Subject: Electric spraying helicopter, 17 litres

Hello,

We supply and service sprayers for contractors who treat rice and other field crops. On wet paddies their tractors sink, and crews with backpack sprayers are slow and stand in the chemical. We want to offer them a remotely flown, single-rotor electric crop spraying helicopter. We expect to sell about 300 a year.

It has to carry 17 litres (17 kg) of spray and empty a full tank within 10 minutes, over a strip at least 4 m wide from 1.5 m above the crop. One battery charge must cover a full tank and leave a quarter of the charge for the way out and home. Our customers' chargers and generators suit a 44.4 V battery set and a drive rated at 5.1 kW, so please keep to both.

It travels in the back of a pickup, in a space 2,250 mm long, 500 mm wide and 700 mm high. One person lifts it out, so it may weigh 19 kg at most with its batteries and an empty tank. Getting it ready to fly, stowing it again and changing batteries must all go without tools.

If the motor stops in the air, the pilot must still be able to land under control. One action from outside must cut all electric power. The machine works in a mist of pesticide and liquid fertiliser, and stands in mud.

We are aiming at a factory cost of €6,500 without batteries. It will be built in our own light-metal workshop. We have no composite moulding, and tooling for the whole aircraft must stay under €45,000.

Could you send us a proposal?

Kind regards

The designer's answer:

## Lifting 17 kg on 5.1 kW

The mass budget is 15.5 kg with batteries, but the parts add up to about 16.5 kg by estimate. I therefore size for 16.5 + 17 = 33.5 kg, or 329 N.

A 2.24 m rotor sweeps 3.94 m². The induced flow is √(329 / (2 × 1.225 × 3.94)) = 5.8 m/s, so the ideal power is 1.9 kW. With 15 % for losses, about 1.2 kW of blade drag at a tip speed of 152 m/s and 0.3 kW for the tail, the mast needs some 3.7 kW. That is 27 N m at 1,300 rpm.

A motor of 450 rpm/V gives 2.4 N m at 115 A, and 2.4 × 12.8 × 0.94 = 28.9 N m at the mast, or 3.9 kW. A 1.8 m rotor at the same tip speed would need about 4.0 kW and loses. A larger one would soon turn above the tail rotor, where a drooping blade could strike it: lengthwise, little more than 20 mm separate the two discs. The continuous reserve is thin, so climbing draws up to 180 A for a short time, about 45 N m.

## From 16,640 to 1,300 rpm

One gear pair at 12.8:1 with a 15-tooth, module 2 pinion would need a wheel 384 mm across. I use two stages: a toothed belt, 20 to 64 teeth, and gears, 15 to 60 teeth. The belt also lets the motor stand ahead of the mast.

The large gear is acetal, 26 mm wide, against a steel pinion. At rated torque the tooth force is 28.9 / 0.06 = 482 N, and 482 / (26 × 2 × 0.5) = 19 MPa at the root. At 45 N m it is 29 MPa, and the warm acetal's life has still to be worked out. A counter bearing under the motor pulley supports the 6 mm shaft on both sides of the belt.

A sprag freewheel sits between gear and mast, so the rotor can keep turning when the motor stops. It is rated at 50 N m, which the motor would just reach at the controller's 200 A. I therefore set the current limit to 180 A, or 45 N m.

## Blades without a composite shop

Moulded carbon blades would need the process that the workshop lacks. I choose a routed beech spar with a spruce trailing edge, which also serves the cost aim. An 8 x 4 mm steel bar in the nose brings the balance near the pitch axis, against flutter.

A blade of about 0.6 kg with its centre 0.6 m out pulls 0.6 × 0.6 × 136² = 6.7 kN; I design for 7 kN:

- Aluminium cheeks are bonded to both faces of the root. Over about 5,700 mm² the glue sees 1.2 MPa.
- The 8 mm blade bolt sees 70 MPa in double shear.
- Each grip hangs on a needle thrust bearing rated at 17 kN static, and on an M6 bolt at 7,000 / 20.1 = 350 MPa, in class 12.9; its fatigue is yet to be calculated.

## Steering two rotors

Three servos move the swashplate through 20 mm horns. At 13° of pitch, each blade twists back with about 1.1 N m (2.7 × 10⁻⁴ kg m² × 136² × 0.22). On 36 mm arms that is 31 N per link, or 0.4 N m per servo, against 1.5 N m rated. Full cyclic brings 21°, 46 N and at most 0.9 N m.

The tail rotor must push 25 N m / 1.3 m = 19 N in hover. A climb at 45 N m asks about 33 N; whether the blades stall first must be settled by calculation. A second motor at the tail would add mass at the worst place, and a shaft would need two bevel boxes. A belt from the mast needs only a quarter twist in the boom and two idlers. Its pulley is pinned to the mast, beyond the freewheel, so the tail still steers with the motor dead. The tail servo puts 0.8 / 0.007 × 27.5 / 34 = 92 N on the pitch slider; I estimate the need at 60 N, still to be measured.

## Liquid under the mast, batteries in the nose

A tank 100 mm behind the mast would shift the balance by 17 × 100 / 33.5 = 51 mm as it emptied. So the tank straddles the frame, centred on the mast, and drains through a funnel. The two packs lie 324 mm ahead of the mast and balance the tail. By estimate the centre of mass stays 12 to 24 mm ahead of the mast.

The frame is two 2 mm plates of 7075 aluminium, 64 mm apart, with milled blocks between them. The tail boom is a bought carbon tube, 40 x 38 mm.

The legs are 16 x 2 mm tube in 6061, because it can be welded. At 3 g with a full tank each leg takes 247 N at 171 mm from its clamp, or 153 MPa in the 275 mm³ section, against about 240 MPa at yield.

## Spraying 4 m from a narrow machine

Five 110° nozzles span 1.78 m. From 1.5 m up, the fans reach 1.78 + 2 × 1.5 × tan 55° = 6.1 m before wind and downwash. Fixed arms would not fit the pickup, so each arm turns back on a nearly upright bolt and is held out by a pull pin. Hoses run inside the arms. The bought pump gives 2 L/min.

## What 300 a year pays for

- Milling, turning and laser cutting need no moulds and suit the workshop, so they make the frame, the head and most of the drive.
- Moulds go where shape demands them: a rotationally moulded tank, vacuum-formed canopy halves, and small injection moulds for the tail blades (1,200 a year) and the avionics cover.
- The tail hood is printed in nylon powder and needs no mould.
- Motor, controller, servos, pump, nozzles, belts and bearings are bought.

## One plug for all the power

The two 22.2 V packs meet in the main switch on the left side plate. An arming plug there closes their series link, so pulling it cuts everything. The switch also holds the fuses for the servo supply and the power board. Clips keep the leads clear of the open wheels.

## Building and servicing

The endless belts go over their shafts before the deck closes the transmission. Side plates, motor, head, boom and tail follow, then tank, landing gear, spray boom and electrics. Batteries, canopy and blades come next, and the arming plug last. The price of this order is that changing a belt means taking off at least the rotor head and the deck, and for the main belt also the mast with its gear.

For the batteries, four thumb screws free the canopy; then come three straps and two plugs.

## Check against the brief

- **17 litres:** met for volume; the scale's 17 L mark lies 23 mm below the tank's top. Lifting them isn't shown: 27 of 28.9 N m is close on estimated losses, so a full-tank hover must first be shown to stay within 115 A.
- **Empty in 10 minutes:** met at the pump's rating, 17 / 2 = 8.5 minutes.
- **4 m strip:** to be tested in flight.
- **A quarter of the charge left:** to be tested. About 4.4 kW (3.7 / 0.94, and 90 % in the motor) for 8.5 minutes is 0.62 of 0.98 kWh, which leaves 37 %.
- **44.4 V and 5.1 kW:** met, 115 A × 44.4 V.
- **Pickup space:** met, about 2,005 x 445 x 630 mm folded, with the blades at flat pitch.
- **No tools:** met for arms, blades and batteries. A loose foam holder on the boom, supplied in the box but not drawn yet, keeps the folded blades still.
- **19 kg:** about 16.5 kg by estimate; to be weighed.
- **Landing without the motor:** to be tested. If a pack or the main fuse fails, the servos die too; they need a backup battery, which the cut-off must also break.
- **One action cuts power:** met on the ground with the rotor at rest, missed while it turns. The plug lies under the rotor disc, so a turning rotor must first be stopped by radio. Before release it needs a cut-off for all power that works from beyond the disc, but can't act in flight, when the servos need power.
- **Spray mist and mud:** to be tested. Gears and belts run open, and the mast, spindle and shafts are bare steel; all need protection before release.
- **Cost and tooling:** not costed; quotes for parts and moulds must settle both. Wooden blades, one tail belt and few moulds serve them.
- **No composite moulding:** met; the only wet laminate is a glass tape laid by hand along the canopy's seam.

There are further weak spots. With blades and arms folded and the packs out, the aircraft tips easily onto its tail guard. A loose aluminium stand with a broad foot therefore comes in the box, to be set up by hand before folding. It is 414 mm high and bears on the underside of the brace collar; its top is only 18 mm wide, to clear the pushrod. The model still lacks this stand and the cut-off that works from beyond the disc. How it is triggered from there, and what keeps it from acting in flight, has to be worked out. A landing much harder than 3 g with a full tank bends the legs, as may one at 3 g on a single skid (up to 307 MPa); they need a stronger tube. The blades are matched only by their total balance, so every pair gets a whirl test before its first flight.

design.py (build123d, millimetres) builds the pieces and their assembly, and ends with product, the parts list, where each made piece names the folder of its shop programs. Its other words: bodies: what moves as one, the first standing still; joins: how the copies of a body hold; joints: a tree, each at 0 in the pose drawn; stops: copies that meet at the end of a range; loops: pins that close a linkage; couples: gears, screws, belts and cables; cables: drawn only; order: each copy with the way it comes from, and how far; show: about six seconds of the product at work; carries: the load of its use; yearly: how many are made in a year; spec: the ratings, loads, sizes and flows of such a product; drives: what moves each axis; tools: tool points with their payload; balances: it walks, flies, swims or balances. Part 1 of 5:

FILE: design.py
"""Single-rotor electric crop spraying helicopter, 17 litres. The mast is the Z axis, the nose points to -Y, the aircraft's left is +X."""

import math
from collections import defaultdict
from contextlib import contextmanager
from functools import cache

from build123d import *


X, Y, Z = Vector(1, 0, 0), Vector(0, 1, 0), Vector(0, 0, 1)
SIDES = (1, -1)
PITCH = {3: 0.5, 4: 0.7, 5: 0.8, 6: 1.0, 8: 1.25, 12: 1.75}  # ISO 261 coarse threads
CLEAR = {3: 3.4, 4: 4.5, 5: 5.5, 6: 6.6}  # ISO 273 medium
LEAD_IN, SEAT_PLAY, SIDE_THREAD, BALL_THREAD, PIVOT_THREAD = 0.3, 0.03, 7.5, 8, 6
SHAFT_PLAY = 0.02  # ground off every shaft on which a wheel or an inner ring is slid
DOWEL_D, DOWEL_L, DOWEL_TIGHT, DOWEL_FREE = 3, 8, 2.98, 3.02  # ISO 2338 m6, pressed into one piece and a push fit in the other

# Landing gear
TRACK, BOW_Y, BOW_Z, BOW_BEND, LEG_LEAN = 430, 158, 330, 48, 14
LEG_D, LEG_WALL, SKID_D, SKID_WALL = 16, 2, 14, 1
SKID_BACK, SKID_FRONT, SKID_BEND, SKID_RISE, SKID_TIP = 200, -200, 45, 40, 35
SKID_Z, RUNG_Z, TIE_Z = SKID_D / 2, 100, 85
COPE_SHORT = 4  # a coped tube ends so far short of its mate's axis

# Frame: two plates with blocks between them
FRAME_HALF, PLATE_T = 32, 2
FRAME_OUT = FRAME_HALF + PLATE_T
FLOOR_Z, FLOOR_T, DECK_Z, DECK_T, MOUNT_Z, MOUNT_T = 347, 10, 456, 8, 400, 8
DECK_TOP = DECK_Z + DECK_T
DECK_SCREWS, FLOOR_SCREW_STEP, MOUNT_SCREWS = (-96, -82, 82, 102), 6, (-19, -3, 13)
DECK_DOWELS, SIDE_DOWEL, DOWEL_SLOT = (-89, 74), DOWEL_L - PLATE_T, 4
BAR_W, BAR_T, BAR_SCREW_STEP, BAR_HOLE_X = 16, 8, 4.5, 15
TRAY_Y, TRAY_Z, TRAY_L, TRAY_W, TRAY_H, SHEET_T = -324, 291, 186, 105, 50, 1.5
TRAY_BAR_STEP, STRAP_STEP, STRAP_W, STRAP_T, PAD_T, TRAY_BEND = 72, 48, 20, 1.2, 5, 2
TRAY_END, TRAY_STOP_W, TRAY_LIP, TRAY_BACK, TRAY_CORNER = 107, 76, 30, 125, 6  # the stops ahead of the packs and behind them
FRAME_FRONT, KEEL_Z = TRAY_Y + TRAY_END, 268  # the plates' front edge, and their lower edge at the root of the battery arms
BOW_BARS = [(s * BOW_Y, FLOOR_Z + BAR_T / 2) for s in SIDES]
TRAY_BARS = [(TRAY_Y + s * TRAY_BAR_STEP, TRAY_Z - BAR_T / 2) for s in SIDES]
NOSE_BAR = (-208, DECK_TOP - BAR_T / 2)
HANGER_Y, HANGER_SCREWS_Z = 105, (410, 430)
SADDLE_T, SADDLE_SCREW_Y, SADDLE_EAR, SADDLE_GAP = 10, 15.5, 9, 0.4
UNIT_AT, UNIT_SIZE, UNIT_HOLES = (-165, 432), (100, 50), (90, 40)  # speed controller, on the left plate
EDGE_STRIP_Y, EDGE_STRIP = -187, (24, 4, 0.8)  # under the motor's leads: length, depth and wall
STANDOFF_D, STANDOFF_L = 4.2, 8
SWITCH_AT, SWITCH_SIZE, SWITCH_SCREW, SWITCH_EAR = (-196, 340), (32, 68, 32), 39, 3  # main switch, on the left plate in the open behind the canopy's cheek
FRONT_POST, REAR_POST, POST_SPIGOT_D, POST_SPIGOT_L = (-300, 333), (132, 482), 6, 4
GROMMET_HOLE, GROMMET_GROOVE, GROMMET_LIP, GROMMET_BOSS = 9, 2.2, 2.5, 7
BATTERY = (91, 206, 61)

# Drive: belt 3.2:1, gears 4:1, tail belt 1:4.5
BELT_PITCH, BELT_LINE, BELT_BACK, GROOVE_D, GROOVE_SINK, TOOTH_ROUND = 5, 0.57, 1.7, 3.3, 0.5, 0.5  # HTD 5M
MOTOR_TEETH, LAY_TEETH, DRIVE_TEETH, TAIL_TEETH = 20, 64, 72, 16
MAIN_BELT_W, TAIL_BELT_W, MAIN_BELT_Z, FLANGE_T, FLANGE_H = 15, 9, 378.5, 1.5, 2.5
MODULE, PRESSURE_ANGLE, PINION_TEETH, GEAR_TEETH, GEAR_W, GEAR_Z, BACKLASH = 2, 25, 15, 60, 26, 398, 0.15  # the teeth run in grease
GEAR_WEB, GEAR_PILOT, GEAR_BOLT_R = 6, 54, 32.5
LAY_Y = -MODULE * (PINION_TEETH + GEAR_TEETH) / 2
MOTOR_Y = LAY_Y - 87.9  # centres of the 400 mm belt
MOTOR_BOLT_R = 15  # motor face: four M4 on a 30 mm circle
MOTOR_SHAFT_D, MOTOR_SHAFT_L = 6, 50
SUPPORT_Z, SUPPORT_T, SUPPORT_POST, SUPPORT_Y, SUPPORT_DOWEL_X = 357, 8, (26, 10), -34, 9  # holds the counter bearing under the motor's pulley
MAST_D, MAST_WALL, MAST_FOOT, MAST_TOP, LAY_D = 15, 3, 336, 595, 12
LAY_FOOT, LAY_L, LAY_JOURNAL = FLOOR_Z + 4, 111, 6
SLEEVE_PIN_Z, PINION_PIN_Z, PULLEY_HUB_L, COLLAR_L = 389, 431, 9, 9
FREEWHEEL, FREEWHEEL_Z, INNER_KEY, OUTER_KEY = (20, 47, 14), -2, (6, 4, 12), (3, 3, 14)  # CSK20PP, keyed in both rings
IDLER_Y, IDLER_D, IDLER_BEARING, IDLER_WINDOW = 92, 27, (5, 16, 10), (33, 17)

# Main rotor
ROTOR_R, HUB_Z, ROTOR_AZIMUTH, BLADE_PITCH = 1120, 605, -28, 5
BLADE_BOLT_X, CHORD, BLADE_T, ROOT_R, ROOT_L, CHEEK_T = 118, 80, 10, 22, 55, 5
BLADE_BOLT_D, ROOT_SHIM, THRUST_SEAT_T = 8, 1, 8  # the shims are picked in steps of 0.1 to suit each root
HUB_HALF, HUB_D, HUB_STEM, HUB_DROP, HUB_BOLT_DROP, HUB_BOLT_D = 25, 28, 24, 35, 21, 5
HUB_TOP, CROWN_D, CROWN_H = 15, 22, 3
SPINDLE_D, SPINDLE_HALF, GRIP_IN, GRIP_THRUST, GRIP_END, GRIP_FLAT = 10, 67, 26.5, 67.5, 132, 15.5
ARM_FLAT, ARM_SCREWS = 12, (40, 51)
SWASH_Z, SWASH_DROP, PITCH_R, SERVO_R, GUIDE_R = 547, 11, 36, 48, 50
FOLLOWER_ROOT, FOLLOWER_ELBOW, EAR_T, LEVER_T, PIVOT_L = (18, 578), (41, 575), 8, 4.8, 5
PIVOT_SEAT, PIVOT_BUSH_L = 5.5, 4  # H7 seat of a plain bush 4 x 5.5 x 4, ISO 3547
BALL_D, BALL_STAND, BALL_NECK = 7, 6, 3.5
SERVO_AZIMUTHS, SERVO_FACE, HORN_L, HORN_SHORT, HORN_TOP = (90, 210, 330), 26, 20, 7, 16
SERVO_HOLES = [(x, y) for x in (-14, 34) for y in (-5, 5)]  # standard servo: pocket 41 x 21, holes 48 x 10
CAGE_H, CAGE_T, CAGE_BOLTS, CAGE_DOWEL, TOP_T, TOP_BOSS = 28, 8, (0, 60), 54, 5, 10
TOP_Z = DECK_TOP + CAGE_H
GUIDE_SCREWS = [(s * 6, -38) for s in SIDES]

# Tail; sizes along the tail shaft count outward from the boom's axis
BOOM_D, BOOM_Z, BOOM_FRONT, BOOM_END, CLAMP_YS, CLAMP_H, CLAMP_T = 40, 445, 184, 1250, (200, 335), 48, 12
CLAMP_SCREWS = [(1, -19), (-1, -19), (-1, 19)]  # side and height; the slit jaw stays free
ROD_GUIDE_Y, BRACE_Y, HOOK_Y, GPS_Y, GUARD_Y, BRACE_FOOT, BRACE_DROP = 614, 870, 902, 886, 1235, (338, 386), 12
CLIP_T, CLIP_EAR, CLIP_SCREW, GPS_SEAT = 6, 7, 27, 32
GUARD_D, GUARD_WALL, GUARD_TOP, GUARD_KNEE, GUARD_RAKE, GUARD_L, GUARD_BEND = 8, 2, 420, 335, 40, 187, 60
TAIL_Y, TAIL_R, TAIL_BOLT_R, TAIL_CHORD, TAIL_BLADE_T = 1303, 160, 47, 34, 4.4  # the 2,850 mm belt is taut at this distance
TAIL_BOLT_D, TAIL_BOSS_D, TAIL_BOSS_T, TAIL_FORK_GAP, TAIL_FORK_FLAT, TAIL_FORK_L = 4, 12, 10, 10.2, 8, 20
CASE_HALF, CASE_L, CASE_PLATE_T, TAIL_SHAFT_D, TAIL_SHAFT_END = 23, 30, 6, 8, 91
CASE_SCREWS = [(y, z) for y in (-9, 9) for z in (-18, 18)]
SLIDER_AT, RING_PIN_AT, SPIDER_AT, TAIL_HUB_AT, TAIL_HUB_PIN = 38, 42, 54, 75, 11
TAIL_BALL_R, TAIL_THRUST, TAIL_GRIP_FLAT, TAIL_FLAT_END, SPIDER_FACE = 18, 21, 7.5, 23, 15.5
TAIL_ARM = TAIL_GRIP_FLAT + BALL_STAND
CRANK_L, CRANK_DROP, BRACKET_SCREW_STEP, BRACKET_SCREW_DROP = 34, 19, 6, 11
ROD_X, ROD_DROP, TAIL_SERVO_Y = -14.5, 30, 280
HOOD_ROWS = [(1168, 23, -23, 23, 22, 22), (1215, 36, -36, 43, 30, 16), (1262, 38, -57, 49, 34, 5), (1300, 38, -57, 42, 32, 5), (1322, 38, -57, 26, 22, 5)]  # y, half width, bottom, top, radius above, below
HOOD_WALL, HOOD_SCREWS = 1.5, [(1268, 6), (1282, 0)]

# Avionics box
BOX, BOX_Y, BOX_Z, BOX_WALL = (112, 192, 73), 250, 475, 1.5
BOX_SCREWS, BOX_SCREW_H, TAPPING_PILOT = (-70, 85), 10, 2.3
ISOLATOR_X, ISOLATOR_H = 17, 8
SHELF_Z = BOOM_Z + CLAMP_H / 2 + ISOLATOR_H
FLIGHT_BOARD, FLIGHT_HOLES, FLIGHT_Y, BOARD_T = (70, 70), (60, 60), 240, 1.6
POWER_BOARD, POWER_HOLES, POWER_Y = (100, 50), (80, 40), 305
REGULATOR, REGULATOR_AT, RADIO, RADIO_AT = (55, 38, 18), (-17, 177.5), (13, 47, 24), (43.5, 252)
SHELF_PORTS = {"swash": (21, 172), "supply": (38, 192), "tail": (-40.5, 254), "left": (40.5, 218), "pump": (-40.5, 222)}  # cable grommets
CABLE_CLIPS, LEG_TIES, BOOM_TIES, BOOM_LEAD = [(-95, 336, 0), (5, 336, 0), (115, 366, 90), (215, 400, 90), (-155, 378, -90)], (175, 270), (780, 440), 135
INNER_CABLE_CLIP = (140, 464)  # inside the left plate, for the swash servos' leads
FLIGHT_SOCKETS = {"power": (-16, -29), "rear servo": (0, -29), "right servo": (15, -29), "left servo": (29, -17), "throttle": (29, 0), "level": (29, 17),
                  "radio": (10, 29), "satellite": (-12, 29), "tail servo": (-29, 14), "servo supply": (12, -19.5)}
POWER_SOCKETS = {"supply": (-42, 0), "pump": (42, 8), "flight": (42, -6)}

# Tank: the corners of its core, which is rounded by TANK_ROUND
TANK_CORNERS = [(182, 95, 372), (84, 140, 372), (182, 95, 236), (84, 140, 166), (28, 40, 96)]
TANK_ROUND, TANK_WALL, TANK_SLOT_HALF, TANK_SLOT_Z, TANK_TOP, TANK_SUMP = 8, 2.5, 88, 300, 380, 88
NECK_X, NECK_D, NECK_H, FILLER_D, TANK_NUT_X, BOSS_Y, BOSS_D = 145, 74, 36, 50, 112, 19, 20
LITRE_MARKS, MARK_L, MARK_W, MARK_DEPTH = (246, 256, 266, 276, 286, 296, 315, 336, 357), 30, 3, 0.4  # level scale on the right flank, 9 to 17 litres

# Spray boom
SPRAY_Y, SPRAY_Z, SPRAY_D, SPRAY_WALL, NOZZLE_XS, SADDLE_FLAT = 255, 277, 22, 1, (435, 890), 14
HINGE_X, HINGE_LEAN, LOCK_X, FORK_BACK, TONGUE_END, TONGUE_T, TONGUE_W, ARM_END = 134, 8, 34, 18, 50, 12.8, 16, 903
HOSE_D, PUMP_HOSE_D, HOSE_INLET_XS, HOSE_EXIT_STEP, GALLERY_Y, GALLERY_Z, MANIFOLD_HALF = 6, 8, (295, 235), 70, 24, 5, 14
SPRAY_CLAMP_T, SPRAY_CLAMP_SCREWS = 8, [(s * 15, 26) for s in SIDES]
PUMP_AT, PUMP_HOLES = (-62, 172, TIE_Z + SKID_D / 2), (44, 50)

# Canopy: y, half width, bottom, top, height of the widest line, fullness
CANOPY_ROWS = [(-542, 4, 333, 341, 337, 2), (-537, 12, 324, 352, 337, 2), (-520, 24, 309, 374, 337, 2), (-485, 43, 290, 406, 338, 2), (-430, 69, 273, 446, 340, 2.1),
               (-360, 94, 262, 485, 342, 2.2), (-280, 113, 259, 518, 345, 2.3), (-210, 120, 262, 538, 352, 2.4), (-150, 119, 268, 547, 365, 2.5),
               (-80, 112, 285, 549, 390, 2.7), (20, 99, 320, 555, 430, 3), (170, 85, 370, 570, 478, 3)]
CANOPY_TRIM = [(-140, 580), (-55, 525, 150), (20, 508, 200), (150, 502, 22), (152, 436, 8), (0, 424, 300), (-150, 398, 300), (-245, 372, 25), (-250, 305, 60), (-300, 240)]  # open rear edge: y, z, radius
CANOPY_WALL = 1.2


# ---------------------------------------------------------------- features

def sin(angle):
    return math.sin(math.radians(angle))


def cos(angle):
    return math.cos(math.radians(angle))


def tan(angle):
    return math.tan(math.radians(angle))


def spun(x, y, angle):
    return x * cos(angle) - y * sin(angle), x * sin(angle) + y * cos(angle)


def corners(size):
    return [(a * size[0] / 2, b * size[1] / 2) for a in SIDES for b in SIDES]


def mirrored(half):
    """A whole outline from its +X half."""
    return [*half, *[(-p[0], *p[1:]) for p in reversed(half) if p[0]]]


def on(at, along=Z, across=None):
    """The place at a point with its Z axis along a direction."""
    return Plane(origin=at, z_dir=along, x_dir=across).location


def outline(points):
    """A face through corners (x, y) or (x, y, radius)."""
    with BuildSketch(mode=Mode.PRIVATE) as face:
        flat = [p[:2] for p in points]
        anticlockwise = sum(a[0] * b[1] - b[0] * a[1] for a, b in zip(flat, flat[1:] + flat[:1])) > 0
        Polygon(*(flat if anticlockwise else flat[::-1]), align=None)
        for x, y, radius in (p for p in points if len(p) == 3):
            fillet(face.vertices().sort_by_distance((x, y, 0))[0], radius)
    return face.sketch


def turned(profile, axis=Axis.Z, mode=Mode.ADD):
    """Revolves a profile of (radius, length) about Z or X."""
    plane = Plane.XZ if axis == Axis.Z else Plane.YX
    revolve(plane * outline(profile), axis, mode=mode)


def ring(bore, outside, length, start=0):
    """The profile of a plain ring."""
    return [(bore / 2, start), (outside / 2, start), (outside / 2, start + length), (bore / 2, start + length)]


def boss(d, at, along, length, mode=Mode.ADD):
    with Locations(on(at, along)):
        Cylinder(d / 2, length, align=(Align.CENTER, Align.CENTER, Align.MIN), mode=mode)


def block(xs, ys, zs, mode=Mode.ADD):
    with Locations((xs[0], ys[0], zs[0])):
        Box(xs[1] - xs[0], ys[1] - ys[0], zs[1] - zs[0], align=Align.MIN, mode=mode)


def hole(d, at, along, depth):
    boss(d, at, along, depth, Mode.SUBTRACT)


def cross_hole(d, at, along, reach=30):
    hole(d, Vector(at) - along * reach, along, 2 * reach)


def tap_drill(d):
    return round(d - PITCH[d], 1)


def tapped(d, at, along, depth):
    """A blind thread, drilled two pitches deeper."""
    hole(d, at, along, depth)
    hole(tap_drill(d), at, along, depth + 2 * PITCH[d])


def seat(d, at, along, depth, play=SEAT_PLAY):
    """A seat with its lead-in, and play for retaining compound."""
    d += play
    hole(d, at, along, depth)
    with Locations(on(at, along)):
        Cone(d / 2 + LEAD_IN, d / 2, LEAD_IN, align=(Align.CENTER, Align.CENTER, Align.MIN), mode=Mode.SUBTRACT)


def pinch(d, at, along, ear):
    """The screw hole of a slit clamp: clear up to the slit at the point, threaded beyond it."""
    hole(CLEAR[d], at, -along, ear)
    hole(d, at, along, ear)


def bent_tube(points, radius, d, wall):
    with BuildLine(mode=Mode.PRIVATE) as path:
        FilletPolyline(*points, radius=radius)
    with BuildSketch(Plane(points[0], z_dir=Vector(points[1]) - Vector(points[0])), mode=Mode.PRIVATE) as section:
        Circle(d / 2)
        Circle(d / 2 - wall, mode=Mode.SUBTRACT)
    sweep(section.sketch, path.wire())


def lathe_piece(profile):
    with BuildPart() as piece:
        turned(profile)
    return piece.part


# ---------------------------------------------------------------- landing gear

def leg_x(z):
    return TRACK / 2 - (z - SKID_Z) * tan(LEG_LEAN)


def leg_way(side):
    return Vector(-side * sin(LEG_LEAN), 0, cos(LEG_LEAN))


LEG_FOOT_Z = SKID_Z + 2
BOW_PATH = [(-leg_x(LEG_FOOT_Z), 0, LEG_FOOT_Z), (-leg_x(BOW_Z), 0, BOW_Z), (leg_x(BOW_Z), 0, BOW_Z), (leg_x(LEG_FOOT_Z), 0, LEG_FOOT_Z)]
SKID_KNEE = SKID_BEND * tan(SKID_RISE / 2)
SKID_PATH = [(0, SKID_BACK, 0), (0, SKID_FRONT - SKID_KNEE, 0), (0, SKID_FRONT - SKID_KNEE - (SKID_KNEE + SKID_TIP) * cos(SKID_RISE), (SKID_KNEE + SKID_TIP) * sin(SKID_RISE))]
RUNG_HALF, TIE_HALF = BOW_Y - COPE_SHORT, round(leg_x(TIE_Z)) - COPE_SHORT


def make_leg_bow():
    with BuildPart() as bow:
        bent_tube(BOW_PATH, BOW_BEND, LEG_D, LEG_WALL)
        for s in SIDES:
            cross_hole(SKID_D, (s * TRACK / 2, 0, SKID_Z), Y)
    return bow.part


def make_skid():
    with BuildPart() as skid:
        bent_tube(SKID_PATH, SKID_BEND, SKID_D, SKID_WALL)
        for s in SIDES:
            hole(3, (0, s * BOW_Y, 0), Z, SKID_D)  # weld vent into the leg
    return skid.part


def make_rung():
    with BuildPart() as rung:
        turned(ring(SKID_D - 2 * SKID_WALL, SKID_D, 2 * RUNG_HALF, -RUNG_HALF), Axis.X)
        for s in SIDES:
            cross_hole(LEG_D, (s * BOW_Y, 0, 0), Z)
        hole(3, (0, 0, 0), -Z, SKID_D)  # weld vent
    return rung.part


def make_rear_tie():
    with BuildPart() as tie:
        turned(ring(SKID_D - 2 * SKID_WALL, SKID_D, 2 * TIE_HALF, -TIE_HALF), Axis.X)
        for s in SIDES:
            cross_hole(LEG_D, (s * leg_x(TIE_Z), 0, 0), leg_way(s))
        hole(3, (0, 0, 0), -Z, SKID_D)  # weld vent
    return tie.part


def make_pump_plate():
    with BuildPart() as plate:
        with BuildSketch():
            RectangleRounded(PUMP_HOLES[0] + 14, PUMP_HOLES[1] + 14, 6)
            with Locations(*corners(PUMP_HOLES)):
                Circle(CLEAR[4] / 2, mode=Mode.SUBTRACT)
        extrude(amount=PLATE_T)
    return plate.part


def make_bow_saddle():
    bolts = BOW_BARS[0][1] - BOW_Z
    with BuildPart() as saddle:
        with BuildSketch():
            add(outline(mirrored([(20, SADDLE_GAP), (20, SADDLE_EAR, 1), (8.5, SADDLE_EAR, 3.2), (8.5, bolts + 5, 3)])))
            Circle(LEG_D / 2, mode=Mode.SUBTRACT)
        extrude(amount=SADDLE_T)
        for s in SIDES:
            hole(CLEAR[3], (s * BAR_SCREW_STEP, bolts, 0), Z, SADDLE_T)
            hole(CLEAR[4], (s * SADDLE_SCREW_Y, 0, SADDLE_T / 2), Y, SADDLE_EAR)
    return saddle.part


def make_bow_cap():
    with BuildPart() as cap:
        with BuildSketch():
            add(outline(mirrored([(20, -SADDLE_GAP), (20, -8, 1), (11, -8, 4), (6, -12, 4)])))
            Circle(LEG_D / 2, mode=Mode.SUBTRACT)
        extrude(amount=SADDLE_T)
        for s in SIDES:
            hole(4, (s * SADDLE_SCREW_Y, 0, SADDLE_T / 2), -Y, 10)
    return cap.part


# ---------------------------------------------------------------- frame

FLOOR_SCREWS = [y + s * FLOOR_SCREW_STEP for y in (0, LAY_Y) for s in SIDES]
SPACERS = [*[(s * HANGER_Y, z) for s in SIDES for z in HANGER_SCREWS_Z], BRACE_FOOT]
CAGE_HOLES = [spun(SERVO_FACE - CAGE_T / 2, t, a) for a in SERVO_AZIMUTHS for t in CAGE_BOLTS]
CAGE_DOWELS = [spun(SERVO_FACE - CAGE_T / 2, CAGE_DOWEL, a) for a in SERVO_AZIMUTHS]
FLOOR_DOWELS = (LAY_Y, 0)
# Each block's front dowel stands in a hole of the side plate, its rear one in a slot
PLATE_DOWELS, PLATE_SLOTS = ([(low, FLOOR_Z + FLOOR_T / 2), (high, DECK_Z + DECK_T / 2)] for low, high in zip(FLOOR_DOWELS, DECK_DOWELS))
TAIL_SERVO_Z = BOOM_Z - ROD_DROP - HORN_SHORT


def bar_screws(bars):
    return [(y + s * BAR_SCREW_STEP, z) for y, z in bars for s in SIDES]


def make_side_plate():
    """Drawn flat: X is the aircraft's y, Y its height."""
    edge = [(-407, TRAY_Z, 2), (-407, 280, 4), (-250, KEEL_Z, 20), (-196, KEEL_Z, 15), (-170, 300, 15), (-170, 340, 5), (-132, 340, 6), (-112, 326, 10), (112, 326, 10), (132, 340, 6),
            (205, 340, 15), (232, 296, 6), (278, 296, 6), (292, 352, 30), (348, 376, 8), (348, 470, 4), (150, 470, 5), (142, 491, 6), (122, 491, 6), (112, DECK_TOP, 5),
            (66, DECK_TOP, 3), (66, 386, 10), (-22, 386, 5), (-26, 365, 4), (-142, 365, 5), (-142, 391, 5), (-72, 391, 8), (-72, DECK_TOP, 3), (FRAME_FRONT, DECK_TOP, 3),
            (FRAME_FRONT, TRAY_Z, TRAY_BEND + SHEET_T)]
    windows = [[(-200, 416, 6), (-130, 416, 6), (-130, 454, 6), (-200, 454, 6)],
               [(20, 338, 6), (108, 338, 6), (108, 374, 6), (20, 374, 6)],
               [(122, 364, 6), (184, 364, 6), (122, 440, 5)],
               [(186, 380, 5), (186, 456, 6), (124, 456, 5)],
               [(198, 352, 5), (240, 322, 8), (268, 322, 6), (284, 382, 6), (198, 382, 6)],
               [(214, 428, 6), (322, 428, 6), (322, 459, 6), (214, 459, 6)]]
    with BuildPart() as plate:
        with BuildSketch():
            add(outline(edge))
            for window in windows:
                add(outline(window), mode=Mode.SUBTRACT)
            with Locations(*[(TRAY_Y + s * STRAP_STEP, TRAY_Z) for s in SIDES]):
                RectangleRounded(STRAP_W + 4, 4, 1.5, mode=Mode.SUBTRACT)
            with Locations((TAIL_SERVO_Y - 10, TAIL_SERVO_Z)):
                RectangleRounded(41, 21, 1, mode=Mode.SUBTRACT)
            with Locations((IDLER_Y, BOOM_Z)):
                RectangleRounded(*IDLER_WINDOW, 2, mode=Mode.SUBTRACT)
            with Locations(*PLATE_DOWELS):
                Circle(DOWEL_FREE / 2, mode=Mode.SUBTRACT)
            with Locations(*PLATE_SLOTS):
                SlotOverall(DOWEL_SLOT, DOWEL_FREE, mode=Mode.SUBTRACT)
            with Locations(*[(y, DECK_Z + DECK_T / 2) for y in DECK_SCREWS], *[(y, FLOOR_Z + FLOOR_T / 2) for y in FLOOR_SCREWS],
                           *bar_screws([*BOW_BARS, *TRAY_BARS, NOSE_BAR]), *[(y, BOOM_Z + z) for y in CLAMP_YS for _, z in CLAMP_SCREWS[1:]],
                           *[(SPRAY_Y + y, SPRAY_Z + z) for y, z in SPRAY_CLAMP_SCREWS], *[(TAIL_SERVO_Y - y, TAIL_SERVO_Z + z) for y, z in SERVO_HOLES],
                           *[(SWITCH_AT[0], SWITCH_AT[1] + s * SWITCH_SCREW) for s in SIDES]):
                Circle(CLEAR[3] / 2, mode=Mode.SUBTRACT)
            with Locations(*SPACERS, REAR_POST):
                Circle(CLEAR[4] / 2, mode=Mode.SUBTRACT)
            with Locations(*[(UNIT_AT[0] + y, UNIT_AT[1] + z) for y, z in corners(UNIT_HOLES)]):
                Circle(STANDOFF_D / 2, mode=Mode.SUBTRACT)
            with Locations(*[(MOTOR_Y + y, MOUNT_Z + MOUNT_T / 2) for y in MOUNT_SCREWS]):
                SlotCenterToCenter(4, CLEAR[3], mode=Mode.SUBTRACT)  # belt tension
        extrude(amount=PLATE_T)
    return plate.part


def side_threads(ys, z, dowels=()):
    for s in SIDES:
        for y in ys:
            tapped(3, (s * FRAME_HALF, y, z), X * -s, SIDE_THREAD)
        for y in dowels:
            hole(DOWEL_TIGHT, (s * FRAME_HALF, y, z), X * -s, SIDE_DOWEL + 1)


def make_lower_block():
    """Carries the lower bearings of mast and layshaft."""
    with BuildPart() as lower:
        extrude(outline(mirrored([(9, 19, 10), (17, 10, 6), (FRAME_HALF, 10), (FRAME_HALF, -10), (17, -10, 6), (6, -22, 8), (6, LAY_Y + 20, 8), (14, LAY_Y + 10, 6),
                                  (FRAME_HALF, LAY_Y + 10), (FRAME_HALF, LAY_Y - 10), (14, LAY_Y - 10, 6), (7, LAY_Y - 16, 8)])), FLOOR_T)
        seat(28, (0, 0, 0), Z, 7)  # bearing 6902, from below
        hole(25, (0, 0, 0), Z, FLOOR_T)
        seat(22, (0, LAY_Y, FLOOR_T), -Z, 6)  # bearing 6900
        hole(19, (0, LAY_Y, 0), Z, FLOOR_T)
        side_threads(FLOOR_SCREWS, FLOOR_T / 2, FLOOR_DOWELS)
    return lower.part


def make_deck():
    """Top chord of the frame: carries the servo cage, the upper layshaft bearing and the belt idlers."""
    h = FRAME_HALF
    windows = [[(-20, 32, 6), (25, 32, 6), (25, 62, 6), (20, 70, 6), (20, 100, 6), (-20, 100, 6), (-20, 70, 6), (-25, 62, 6), (-25, 38, 6)],
               [(-18, -54, 6), (25, -54, 6), (25, -19, 6), (-18, -19, 6)]]
    with BuildPart() as deck:
        with BuildSketch():
            add(outline([(h, -101), (h, -2, 8), (58, 43, 5), (47, 50, 5), (h, 36, 5.5), (h, 107), (-h, 107), (-h, 29, 6), (-66, 28, 5), (-66, 16, 5), (-h, 14, 6),
                         (-h, -8, 6), (-26, -16, 6), (-26, -28, 6), (-h, -36, 6), (-h, -101)]))  # notched for the right servo's horn
            for window in windows:
                add(outline(window), mode=Mode.SUBTRACT)
            Circle(14, mode=Mode.SUBTRACT)
        extrude(amount=DECK_T)
        seat(22, (0, LAY_Y, 0), Z, 6.5)  # bearing 6900; it finds its own height before the compound sets
        hole(19, (0, LAY_Y, 0), Z, DECK_T)
        for x, y in CAGE_HOLES:
            hole(3, (x, y, 0), Z, DECK_T)
        for x, y in CAGE_DOWELS:
            hole(DOWEL_FREE, (x, y, 0), Z, DECK_T)
        for s in SIDES:
            hole(5, (s * IDLER_X, IDLER_Y, 0), Z, DECK_T)
        side_threads(DECK_SCREWS, DECK_T / 2, DECK_DOWELS)
    return deck.part


def make_servo_mount():
    """One of three frames between deck and top block; its origin is on the servo's output axis."""
    with BuildPart() as mount:
        with BuildSketch():
            with Locations((10, 0)):
                Rectangle(68, CAGE_H)
                RectangleRounded(41, 21, 2.2, mode=Mode.SUBTRACT)
        extrude(amount=-CAGE_T)
        for x, y in SERVO_HOLES:
            hole(3, (x, y, 0), -Z, CAGE_T)
        for t in CAGE_BOLTS:
            cross_hole(CLEAR[3], (t - HORN_L, 0, -CAGE_T / 2), Y)
        for s in SIDES:
            hole(DOWEL_TIGHT, (CAGE_DOWEL - HORN_L, s * CAGE_H / 2, -CAGE_T / 2), Y * -s, DOWEL_L / 2 + 1)
    return mount.part


NUT_PLATE_T = 3


def make_nut_plate():
    """Takes two screws of the tail servo behind the side plate."""
    with BuildPart() as plate:
        with BuildSketch():
            RectangleRounded(7, 18, 2)
            with Locations(*[(0, y) for _, y in SERVO_HOLES[:2]]):
                Circle(1.5, mode=Mode.SUBTRACT)
        extrude(amount=NUT_PLATE_T)
    return plate.part


def make_top_block():
    with BuildPart() as top:
        with BuildSketch() as star:
            Circle(24)
            for a in SERVO_AZIMUTHS:
                with Locations(spun(SERVO_FACE - CAGE_T / 2, CAGE_BOLTS[1] / 2, a)):
                    SlotCenterToCenter(CAGE_BOLTS[1], 11, rotation=a + 90)
            add(outline(mirrored([(11, 0), (11, -GUIDE_R + 4, 3)])))
            offset(amount=3.5)
            offset(amount=-3.5)
        extrude(amount=TOP_T)
        boss(35, (0, 0, 0), Z, TOP_BOSS)
        seat(28, (0, 0, TOP_BOSS), -Z, 7)  # bearing 6902, from above
        hole(25, (0, 0, 0), Z, TOP_BOSS)
        for x, y in CAGE_HOLES:
            hole(CLEAR[3], (x, y, 0), Z, TOP_T)
        for x, y in CAGE_DOWELS:
            hole(DOWEL_FREE, (x, y, 0), Z, TOP_T)
        for x, y in GUIDE_SCREWS:
            hole(3, (x, y, 0), Z, TOP_T)
    return top.part


def make_motor_mount():
    tab, front = SUPPORT_POST[0] / 2, SUPPORT_Y - SUPPORT_POST[1] / 2
    with BuildPart() as mount:
        extrude(outline(mirrored([(FRAME_HALF, 25), (FRAME_HALF, -25), (tab, -25, 6), (tab, front, 2)])), MOUNT_T)
        hole(20, (0, 0, 0), Z, MOUNT_T)
        for a in range(45, 360, 90):
            hole(CLEAR[4], (*spun(MOTOR_BOLT_R, 0, a), 0), Z, MOUNT_T)
        for s in SIDES:
            hole(9, (0, s * 17.5, 0), Z, MOUNT_T)  # cooling air
            hole(DOWEL_FREE, (s * SUPPORT_DOWEL_X, SUPPORT_Y, 0), Z, MOUNT_T)
        hole(CLEAR[5], (0, SUPPORT_Y, 0), Z, MOUNT_T)
        side_threads(MOUNT_SCREWS, MOUNT_T / 2)
    return mount.part


SUPPORT_H = MOUNT_Z - SUPPORT_Z


def make_motor_support():
    """Hangs under the motor mount, so that the belt pulls between two bearings."""
    (width, post), front = SUPPORT_POST, SUPPORT_Y - SUPPORT_POST[1] / 2
    with BuildPart() as support:
        side = [(front, 0, 4), (width / 2, 0), (width / 2, SUPPORT_T), (front + post, SUPPORT_T, 6), (front + post, SUPPORT_H), (front, SUPPORT_H)]
        extrude(Plane.YZ * outline(side), width / 2, both=True)
        seat(19, (0, 0, SUPPORT_T), -Z, 6)  # bearing 626
        hole(16.5, (0, 0, 0), Z, SUPPORT_T)
        tapped(5, (0, SUPPORT_Y, SUPPORT_H), -Z, 10)
        for s in SIDES:
            hole(DOWEL_TIGHT, (s * SUPPORT_DOWEL_X, SUPPORT_Y, SUPPORT_H), -Z, DOWEL_L / 2 + 1)
    return support.part


BAR_THREAD = 9


def make_cross_bar():
    with BuildPart() as bar:
        Box(2 * FRAME_HALF, BAR_W, BAR_T)
        for s in SIDES:
            cross_hole(3, (s * BAR_HOLE_X, 0, 0), Z)
            for y, _ in bar_screws([(0, 0)]):
                tapped(3, (s * FRAME_HALF, y, 0), X * -s, BAR_THREAD)
    return bar.part


PILLAR_D, PILLAR_THREAD = 8, 10


def pillar_profile(length, spigot=0):
    r, s = PILLAR_D / 2, POST_SPIGOT_D / 2
    nose = [(s, length), (s, length + spigot - LEAD_IN), (s - LEAD_IN, length + spigot)] if spigot else []
    return [(0, 0), (r - LEAD_IN, 0), (r, LEAD_IN), (r, length - LEAD_IN), (r - LEAD_IN, length), *nose, (0, length + spigot)]


def pillar(length, spigot=0):
    with BuildPart() as rod:
        turned(pillar_profile(length, spigot))
        tapped(4, (0, 0, 0), Z, PILLAR_THREAD)
        tapped(4, (0, 0, length + spigot), -Z, PILLAR_THREAD)
    return rod.part


def make_frame_spacer():
    return pillar(2 * FRAME_HALF)


def post_length(at, foot):
    """Up to the shoulder; the canopy's grommet is sprung over the spigot beyond it."""
    return round(canopy_half_width(*at) - CANOPY_WALL - GROMMET_BOSS - foot, 1)


def make_front_post():
    return pillar(post_length(FRONT_POST, TRAY_W / 2), POST_SPIGOT_L)


def make_rear_post():
    return pillar(post_length(REAR_POST, FRAME_OUT), POST_SPIGOT_L)


def make_base_plate():
    with BuildPart() as plate:
        with BuildSketch():
            RectangleRounded(2 * FRAME_HALF - 1, 2 * BOW_Y + BAR_W, 3)
            Circle(18, mode=Mode.SUBTRACT)
            with Locations(*[(0, s * y) for s in SIDES for y in (54, 116)]):
                RectangleRounded(46, 54, 10, mode=Mode.SUBTRACT)
            with Locations(*corners((2 * BAR_HOLE_X, 2 * BOW_Y))):
                Circle(CLEAR[3] / 2, mode=Mode.SUBTRACT)
        extrude(amount=SHEET_T)
    return plate.part


TRAY_RIM = 16
TRAY_HOLES = corners((2 * BAR_HOLE_X, 2 * TRAY_BAR_STEP))
TRAY_POST = (FRONT_POST[0] - TRAY_Y, FRONT_POST[1] - TRAY_Z)
TRAY_SIDE = [(-TRAY_L / 2, TRAY_RIM, 4), (TRAY_POST[0] - 50, TRAY_RIM, 6), (TRAY_POST[0] - 26, TRAY_H, 6), (TRAY_POST[0] + 8, TRAY_H, 6), (TRAY_POST[0] + 12, TRAY_RIM, 1), (TRAY_L / 2, TRAY_RIM, 4)]
TRAY_WINDOW, BACK_WINDOW, BACK_WINDOW_Z = (46, 120, 12), (44, 92, 12), 67


def channel(width, height, other=None):
    """The section of a sheet with two sides bent up."""
    w, t, other = width / 2, SHEET_T, other or height
    return outline([(w, height), (w, 0, TRAY_BEND + t), (-w, 0, TRAY_BEND + t), (-w, other), (t - w, other), (t - w, t, TRAY_BEND), (w - t, t, TRAY_BEND), (w - t, height)])


def make_battery_tray():
    with BuildPart() as tray:
        extrude(Plane.XZ * channel(TRAY_W, TRAY_H), TRAY_L / 2, both=True)
        extrude(Plane.YZ * outline([*TRAY_SIDE, (TRAY_L / 2, -1), (-TRAY_L / 2, -1)]), TRAY_W, both=True, mode=Mode.INTERSECT)
        extrude(Plane.YZ * channel(2 * TRAY_END, TRAY_BACK, TRAY_LIP), TRAY_STOP_W / 2, both=True)  # the back covers the plates' edges
        for z in (TRAY_LIP, TRAY_BACK):
            fillet(tray.edges().filter_by(Axis.Y).filter_by_position(Axis.Z, z - 0.1, z + 0.1), TRAY_CORNER)
        with BuildSketch(Plane.XZ.offset(-TRAY_END)):
            with Locations((0, BACK_WINDOW_Z)):
                RectangleRounded(*BACK_WINDOW)
        extrude(amount=SHEET_T, mode=Mode.SUBTRACT)
        with BuildSketch():
            RectangleRounded(*TRAY_WINDOW)
            with Locations(*TRAY_HOLES):
                Circle(CLEAR[3] / 2)
        extrude(amount=SHEET_T, mode=Mode.SUBTRACT)
        cross_hole(CLEAR[4], (0, *TRAY_POST), X, TRAY_W)
    return tray.part


def make_battery_pad():
    with BuildPart() as pad:
        with BuildSketch():
            RectangleRounded(BATTERY[0], TRAY_L - 4, 4)
            with Locations(*TRAY_HOLES):
                Circle(4, mode=Mode.SUBTRACT)
        extrude(amount=PAD_T)
    return pad.part


STOP_PAD, STOP_PAD_X, LIP_PAD_Z = (64, 14, 3), 30, 21  # foam between the packs' ends and the stops, squeezed by 0.5


def make_stop_pad():
    with BuildPart() as pad:
        with BuildSketch():
            RectangleRounded(*STOP_PAD[:2], 3)
        extrude(amount=STOP_PAD[2])
    return pad.part


SHELF_W, SHELF_L, SHELF_H = BOX[0] - 2 * BOX_WALL - 0.7, BOX[1] - 8, 15
SHELF_STANDOFFS = [(x, middle + y) for holes, middle in ((FLIGHT_HOLES, FLIGHT_Y), (POWER_HOLES, POWER_Y)) for x, y in corners(holes)]


def shelf_holes():
    with BuildSketch(mode=Mode.PRIVATE) as holes:
        with Locations(*[(s * ISOLATOR_X, y - BOX_Y) for s in SIDES for y in CLAMP_YS]):
            Circle(CLEAR[3] / 2)
        with Locations(*[(x, y - BOX_Y) for x, y in SHELF_STANDOFFS]):
            Circle(STANDOFF_D / 2)
        with Locations(*[(x, y - BOX_Y) for x, y in SHELF_PORTS.values()]):
            Circle(6.5)
        with Locations(*[(CLAMP_SCREW_X, y - BOX_Y) for y in CLAMP_YS]):
            Circle(2.5)  # a key reaches the boom's pinch screws, to tension the belt
    return holes.sketch


def make_avionics_shelf():
    with BuildPart() as shelf:
        extrude(Plane.XZ * channel(SHELF_W, SHELF_H), SHELF_L / 2, both=True)
        extrude(shelf_holes(), SHEET_T, mode=Mode.SUBTRACT)
        for y in BOX_SCREWS:
            cross_hole(TAPPING_PILOT, (0, y, BOX_SCREW_H), X, SHELF_W)
    return shelf.part


# ---------------------------------------------------------------- shells

def make_avionics_cover(screws=BOX_SCREWS):
    draft = tan(1.1)
    with BuildPart() as cover:
        for inset, mode in ((0, Mode.ADD), (BOX_WALL, Mode.SUBTRACT)):
            with BuildPart(mode=mode) as lid:
                for z in (0, BOX[2] - inset):
                    with BuildSketch(Plane.XY.offset(z)):
                        Rectangle(*[size - 2 * (inset + z * draft) for size in BOX[:2]])
                loft(ruled=True)
                fillet(lid.edges().filter_by_position(Axis.Z, 1, BOX[2]), 3.5 - inset)
        for y in screws:
            cross_hole(CLEAR[3], (0, y, SHELF_Z + BOX_SCREW_H - BOX_Z), X, BOX[0])
    return cover.part


def hood_body(inset):
    sections = []
    for k, (y, half, bottom, top, above, below) in enumerate(HOOD_ROWS):
        face = outline(mirrored([(half - inset, bottom + inset, below - inset), (half - inset, top - inset, above - inset)]))
        sections.append(Plane.XZ.offset(TAIL_Y - y + inset * (k == len(HOOD_ROWS) - 1)) * face)
    return sections


def make_tail_hood():
    """Its origin is where the axes of boom and tail shaft cross."""
    plate = CASE_HALF + CASE_PLATE_T
    with BuildPart() as hood:
        loft(hood_body(0), ruled=True)
        loft(hood_body(HOOD_WALL), ruled=True, mode=Mode.SUBTRACT)
        block((-50, 9), (-140, 30), (-70, 18), Mode.SUBTRACT)  # open toward the tail rotor
        block((-50, 9), (-140, -40), (-70, 23.5), Mode.SUBTRACT)
        block((-50, -27), (-40, 30), (0, 40), Mode.SUBTRACT)  # room for the bellcrank's yoke
        for y, z in HOOD_SCREWS:
            boss(8, (plate, y - TAIL_Y, z), X, HOOD_ROWS[2][1] - plate - 0.5)
            hole(CLEAR[3], (plate, y - TAIL_Y, z), X, 12)
    return hood.part


def even(rows, count):
    """Rows at gentle steps, on curves that pass through the given ones and never overshoot them."""
    steps = [math.hypot(b[0] - a[0], max(abs(v - u) for u, v in zip(a[1:4], b[1:4]))) for a, b in zip(rows, rows[1:])]
    rates = [[(v - u) / h for u, v in zip(a, b)] for a, b, h in zip(rows, rows[1:], steps)]
    slopes = [rates[0], *([2 * p * q / (p + q) if p * q > 0 else 0 for p, q in zip(a, b)] for a, b in zip(rates, rates[1:])), rates[-1]]
    out = []
    for i in range(count):
        s, k = sum(steps) * (i / (count - 1)) ** 1.4, 0
        while k < len(steps) - 1 and s > steps[k]:
            s, k = s - steps[k], k + 1
        t, h = s / steps[k], steps[k]
        out.append([(1 + 2 * t) * (1 - t) ** 2 * a + t * (1 - t) ** 2 * h * p + t * t * (3 - 2 * t) * b + t * t * (t - 1) * h * q
                    for a, b, p, q in zip(rows[k], rows[k + 1], slopes[k], slopes[k + 1])])
    return out


def canopy_section(y, half, bottom, top, widest, fullness, seam):
    points = []
    for k in range(17):
        c, s = abs(cos(180 * k / 16 - 90)), sin(180 * k / 16 - 90)
        r = (c ** fullness + abs(s) ** fullness) ** (-1 / fullness)
        draft = 1 - 0.03 * r * c
        points.append(Vector(seam + (half - seam) * r * c, y, widest + r * s * draft * (top - widest if s > 0 else widest - bottom)))
    return Wire([Edge.make_spline(points), Edge.make_line(points[-1], points[0])])


def canopy_sections(wall):
    rows, sections = even(CANOPY_ROWS, 26), []
    for k, row in enumerate(rows):
        a, b = rows[max(k - 1, 0)], rows[min(k + 1, len(rows) - 1)]
        back = wall * max(0, 1 - k / 6)
        half, bottom, top = (row[i] - way * (wall * math.hypot(1, slope := (b[i] - a[i]) / (b[0] - a[0])) - back * abs(slope)) for i, way in ((1, 1), (2, -1), (3, 1)))
        sections.append(canopy_section(row[0] + back, half, bottom, top, *row[4:], -0.2 * bool(wall)))
    return sections


@cache
def canopy_body(wall=0.0):
    """The left half of the pod, or with a wall the room inside it."""
    return Solid.make_loft(canopy_sections(wall))


@cache
def canopy_half_width(y, z):
    return max(point.X for point, _ in canopy_body().find_intersection_points(Axis((0, y, z), X)))


def canopy_opening():
    return outline([*CANOPY_TRIM, (220, CANOPY_TRIM[-1][1]), (220, CANOPY_TRIM[0][1])])


@cache
def make_canopy_left():
    with BuildPart() as canopy:
        add(canopy_body())
        add(canopy_body(CANOPY_WALL), mode=Mode.SUBTRACT)
        extrude(Plane.YZ * canopy_opening(), 150, both=True, mode=Mode.SUBTRACT)
        for y, z in (FRONT_POST, REAR_POST):
            hole(GROMMET_HOLE, (0, y, z), X, 150)
    return canopy.part


def make_canopy_right():
    with BuildPart() as canopy:
        add(make_canopy_left())
        mirror(about=Plane.YZ, mode=Mode.REPLACE)
    return canopy.part


SEAM_TAPE_W, SEAM_TAPE_T, SEAM_TAPE_START, SEAM_TAPE_ENDS = 20, 0.6, -525, {1: -104, -1: -296}  # they lap the seam from inside


def make_seam_tape(up):
    """Along the roof, or along the keel."""
    sections = []
    for section in canopy_sections(CANOPY_WALL):
        skin = section.edges().sort_by(SortBy.LENGTH)[-1]
        if SEAM_TAPE_START < skin.center().Y < SEAM_TAPE_ENDS[up]:
            half = [skin @ ((up > 0) - up * share * SEAM_TAPE_W / skin.length) for share in (0.1, 0.3, 0.5)]
            across = [Vector(p) for p in mirrored([tuple(p) for p in reversed(half)])]
            sections.append(Face(Wire.make_polygon([*across, *[p - Z * up * SEAM_TAPE_T for p in reversed(across)]])))
    with BuildPart() as tape:
        loft(sections)
    return tape.part


@cache
def tank_body(inset=0.0):
    """A saddle on a faceted funnel."""
    half, floor = TANK_SLOT_HALF + TANK_ROUND, TANK_SLOT_Z - TANK_ROUND
    with BuildPart(mode=Mode.PRIVATE) as body:
        ConvexPolyhedron([(a * x, b * y, z) for x, y, z in TANK_CORNERS for a in SIDES for b in SIDES], align=Align.NONE)
        extrude(Plane.XZ * outline(mirrored([(half - 20, floor), (half, floor + 20), (half, TANK_TOP)])), 200, both=True, mode=Mode.SUBTRACT)
        offset(amount=TANK_ROUND - inset, kind=Kind.ARC)
    return body.part


def tank_outside():
    flank = -TANK_CORNERS[0][0] - TANK_ROUND
    with BuildPart(mode=Mode.PRIVATE) as outside:
        add(tank_body())
        with BuildSketch(Plane.XZ), Locations(*[(flank, z) for z in LITRE_MARKS]):
            add(outline([(MARK_DEPTH, 0), (-MARK_DEPTH, MARK_W), (-MARK_DEPTH, -MARK_W)]))
        extrude(amount=-MARK_L, mode=Mode.SUBTRACT)
    return outside.part


def make_tank():
    with BuildPart() as tank:
        add(tank_outside())
        add(tank_body(TANK_WALL), mode=Mode.SUBTRACT)
        for s in SIDES:
            hole(FILLER_D, (s * NECK_X, 0, TANK_TOP), -Z, 5)
            hole(BOSS_D, (0, s * BOSS_Y, TANK_SUMP), Z, 4)
        for x, y in corners((2 * TANK_NUT_X, 2 * HANGER_Y)):
            hole(BOSS_D, (x, y, TANK_TOP), -Z, 5)
    return tank.part


TANK_BOSS = [(6, -10), (11, -10), (11, -4), (16, -3), (16, 0), (BOSS_D / 2, 0), (BOSS_D / 2, 2), (BOSS_D / 2 - 0.5, TANK_WALL), (6, TANK_WALL)]


def make_tank_boss():  # spin-welded port, M12
    return lathe_piece(TANK_BOSS)


NECK_PITCH, NECK_THREAD = 3, 26
FILLER_NECK = [(22, -TANK_WALL), (FILLER_D / 2 - 0.5, -TANK_WALL), (FILLER_D / 2, -2), (FILLER_D / 2, 0), (NECK_D / 2, 0), (NECK_D / 2, NECK_H - 1.5),
               (NECK_D / 2 - 1.5, NECK_H), (32, NECK_H), (32, 8), (22, 3)]


def make_filler_neck():  # spin-welded, threaded for the cap
    return lathe_piece(FILLER_NECK)


HANGER_SEAT, INSERT_D, INSERT_L, INSERT_PILOT, INSERT_DEPTH = 3, 8, 10, 7.2, 13
HANGER_BOSS = [(0, -16), (9, -16), (BOSS_D / 2, -15), (BOSS_D / 2, 0), (16, 0), (16, HANGER_SEAT), (0, HANGER_SEAT)]


def make_hanger_boss():  # spin-welded under its flange, which spreads the load into the wall; a steel insert takes the screw
    with BuildPart() as nut:
        turned(HANGER_BOSS)
        hole(INSERT_PILOT, (0, 0, HANGER_SEAT), -Z, INSERT_DEPTH)
    return nut.part


HANGER_Z, HANGER_FOOT, HANGER_TIP = TANK_TOP + HANGER_SEAT, 6, 5
HANGER_RELIEF = 6  # the layshaft's pulley runs under the root


def make_tank_hanger():
    reach, top = TANK_NUT_X - FRAME_OUT, HANGER_SCREWS_Z[1] - HANGER_Z + 6
    with BuildPart() as hanger:
        extrude(outline([(0, HANGER_RELIEF), (16, HANGER_RELIEF, 10), (reach - 20, 0), (reach + 7, 0), (reach + 7, HANGER_TIP, 1), (reach - 8, HANGER_TIP, 10), (HANGER_FOOT, 18, 6),
                         (HANGER_FOOT, top, 1.5), (0, top)]), 5, both=True)
        cross_hole(CLEAR[5], (reach, 0, 0), Y)
        for z in HANGER_SCREWS_Z:
            hole(CLEAR[4], (0, z - HANGER_Z, 0), X, HANGER_FOOT)
    return hanger.part


# ---------------------------------------------------------------- drive

def pulley_r(teeth):
    return round(teeth * BELT_PITCH / 2 / math.pi - BELT_LINE, 2)


def pulley_pin(belt):
    """From the middle of the belt to the pin in the hub."""
    return belt / 2 + 1 + FLANGE_T + PULLEY_HUB_L / 2


IDLER_X = pulley_r(TAIL_TEETH) + BELT_BACK + IDLER_D / 2
SPIGOT_D, SPIGOT_L, PULLEY_WEB = 16, 2.5, 3.5


def pulley_profile(teeth, belt, bore, hub, spigot=0, rim=0.0):
    """Hub, flange and the core of the toothed rim, about the middle of the belt; small pulleys end in a spigot for their second flange."""
    r, w = pulley_r(teeth), belt / 2 + 1
    foot, fit = -w - FLANGE_T - PULLEY_HUB_L, SPIGOT_D / 2 + 0.03
    nose = [(fit, w), (fit, w + spigot - LEAD_IN), (fit - LEAD_IN, w + spigot)] if spigot else []
    teeth_side = [(r + FLANGE_H, w)] if rim else [(r + FLANGE_H, -w), (r - GROOVE_D, -w), (r - GROOVE_D, w)]
    return [(bore / 2, foot), (hub / 2, foot), (hub / 2, -w - FLANGE_T), (r + FLANGE_H, -w - FLANGE_T), *teeth_side, *nose, (bore / 2, w + spigot)]


MOTOR_PULLEY, LAY_PULLEY = (MOTOR_TEETH, MAIN_BELT_W, MOTOR_SHAFT_D, 18, SPIGOT_L), (LAY_TEETH, MAIN_BELT_W, LAY_D, 24)
DRIVE_PULLEY, TAIL_PULLEY = (DRIVE_TEETH, TAIL_BELT_W, MAST_D, 24), (TAIL_TEETH, TAIL_BELT_W, TAIL_SHAFT_D, 16, SPIGOT_L)

def pulley_face(teeth):
    """Round-bottomed grooves between teeth with rounded tips."""
    r = pulley_r(teeth)
    with BuildSketch(mode=Mode.PRIVATE) as face:
        Circle(r)
        with PolarLocations(r - GROOVE_SINK, teeth):
            Circle(GROOVE_D / 2, mode=Mode.SUBTRACT)
        fillet(face.vertices(), TOOTH_ROUND)
    return face.sketch


def pulley_body(teeth, belt, bore, hub, spigot=0):
    r, w = pulley_r(teeth), belt / 2 + 1
    turned(pulley_profile(teeth, belt, bore, hub, spigot))
    extrude(pulley_face(teeth), w, both=True)
    cross_hole(bore, (0, 0, 0), Z)
    if not spigot:  # large pulleys are dished and pierced
        inside = round(r - 4.5)
        turned(ring(hub - 4, 2 * inside, 2 * w, PULLEY_WEB - w - FLANGE_T), mode=Mode.SUBTRACT)
        with PolarLocations(round(inside * 0.66), 6):
            Cylinder(round(inside * 0.26), 4 * w, mode=Mode.SUBTRACT)


def make_motor_pulley():
    with BuildPart() as pulley:
        pulley_body(*MOTOR_PULLEY)
        hole(4, (0, 0, -pulley_pin(MAIN_BELT_W)), X, 10)  # set screw on the shaft's flat
    return pulley.part


def make_layshaft_pulley():
    with BuildPart() as pulley:
        pulley_body(*LAY_PULLEY)
        cross_hole(4, (0, 0, -pulley_pin(MAIN_BELT_W)), X)
    return pulley.part


def make_tail_drive_pulley():
    with BuildPart() as pulley:
        pulley_body(*DRIVE_PULLEY)
        cross_hole(4, (0, 0, -pulley_pin(TAIL_BELT_W)), X)
    return pulley.part


def make_tail_pulley():
    with BuildPart() as pulley:
        pulley_body(*TAIL_PULLEY)
        cross_hole(3, (0, 0, -pulley_pin(TAIL_BELT_W)), X)
    return pulley.part


def flange_profile(teeth):
    r, bore = pulley_r(teeth) + FLANGE_H, SPIGOT_D / 2
    return [(bore, 0.5), (bore + 0.5, 0), (r, 0), (r, FLANGE_T), (bore + 3, FLANGE_T), (bore + 3, SPIGOT_L), (bore, SPIGOT_L)]


def make_motor_flange():
    return lathe_piece(flange_profile(MOTOR_TEETH))


def make_tail_flange():
    return lathe_piece(flange_profile(TAIL_TEETH))


def gear_face(teeth):
    """Involute teeth with the root fillet that a hob leaves, the first one on +X."""
    pitch, depth = MODULE * teeth / 2, 1.25 * MODULE
    base, root, tip = pitch * cos(PRESSURE_ANGLE), pitch - depth, pitch + MODULE
    half = (math.pi * MODULE / 2 - BACKLASH) / 2

    def on_flank(r):
        involute = lambda at: math.tan(math.acos(base / at)) - math.acos(base / at)
        return r, math.degrees(half / pitch + involute(pitch) - involute(r))

    def on_fillet(roll):
        return math.hypot(root, roll), math.degrees((half + depth * tan(PRESSURE_ANGLE) + roll) / pitch - math.atan(roll / root))

    foot = [on_fillet(share * depth / tan(PRESSURE_ANGLE)) for share in (0, 0.6, 1)]
    flank = [foot[-1], on_flank(pitch), on_flank(tip)]
    with BuildSketch(mode=Mode.PRIVATE) as face:
        with BuildLine():
            for k in range(teeth):
                a = 360 * k / teeth
                for s in SIDES:
                    for curve in (foot, flank):
                        ThreePointArc(*[spun(r, 0, a + s * angle) for r, angle in curve])
                ThreePointArc(*[spun(tip, 0, a + s * flank[-1][1]) for s in (-1, 0, 1)])
                Line(spun(root, 0, a + foot[0][1]), spun(root, 0, a + 360 / teeth - foot[0][1]))
        make_face()
    return face.sketch


PINION_TIP, GEAR_TIP = MODULE * (PINION_TEETH / 2 + 1), MODULE * (GEAR_TEETH / 2 + 1)
PINION = [(LAY_D / 2, -1), (PINION_TIP, -1), (PINION_TIP, GEAR_W + 1), (10, GEAR_W + 1), (10, GEAR_W + 12), (LAY_D / 2, GEAR_W + 12)]
GEAR_DISH, GEAR_WINDOW_D, GEAR_WINDOW_R = 104, 12, 44


def make_pinion():
    with BuildPart() as pinion:
        extrude(Plane.XY.offset(-1) * gear_face(PINION_TEETH), GEAR_W + 2)
        boss(2 * PINION[4][0], (0, 0, 0), Z, PINION[4][1])
        cross_hole(LAY_D, (0, 0, 0), Z, 40)
        cross_hole(4, (0, 0, PINION_PIN_Z - GEAR_Z), X)
    return pinion.part


def make_main_gear(toothed=True):
    with BuildPart() as gear:
        if toothed:
            extrude(gear_face(GEAR_TEETH), GEAR_W)
        else:
            boss(2 * GEAR_TIP, (0, 0, 0), Z, GEAR_W)
        hole(GEAR_DISH, (0, 0, GEAR_WEB), Z, GEAR_W)
        hole(GEAR_PILOT, (0, 0, 0), Z, GEAR_W)
        with PolarLocations(GEAR_BOLT_R, 6):
            Cylinder(CLEAR[4] / 2, GEAR_W, mode=Mode.SUBTRACT)
        with PolarLocations(GEAR_WINDOW_R, 12, 15):
            Cylinder(GEAR_WINDOW_D / 2, GEAR_W, mode=Mode.SUBTRACT)
    return gear.part


HUB_PILOT_R = GEAR_PILOT / 2 - 0.03
FREEWHEEL_TOP = FREEWHEEL_Z + FREEWHEEL[2]
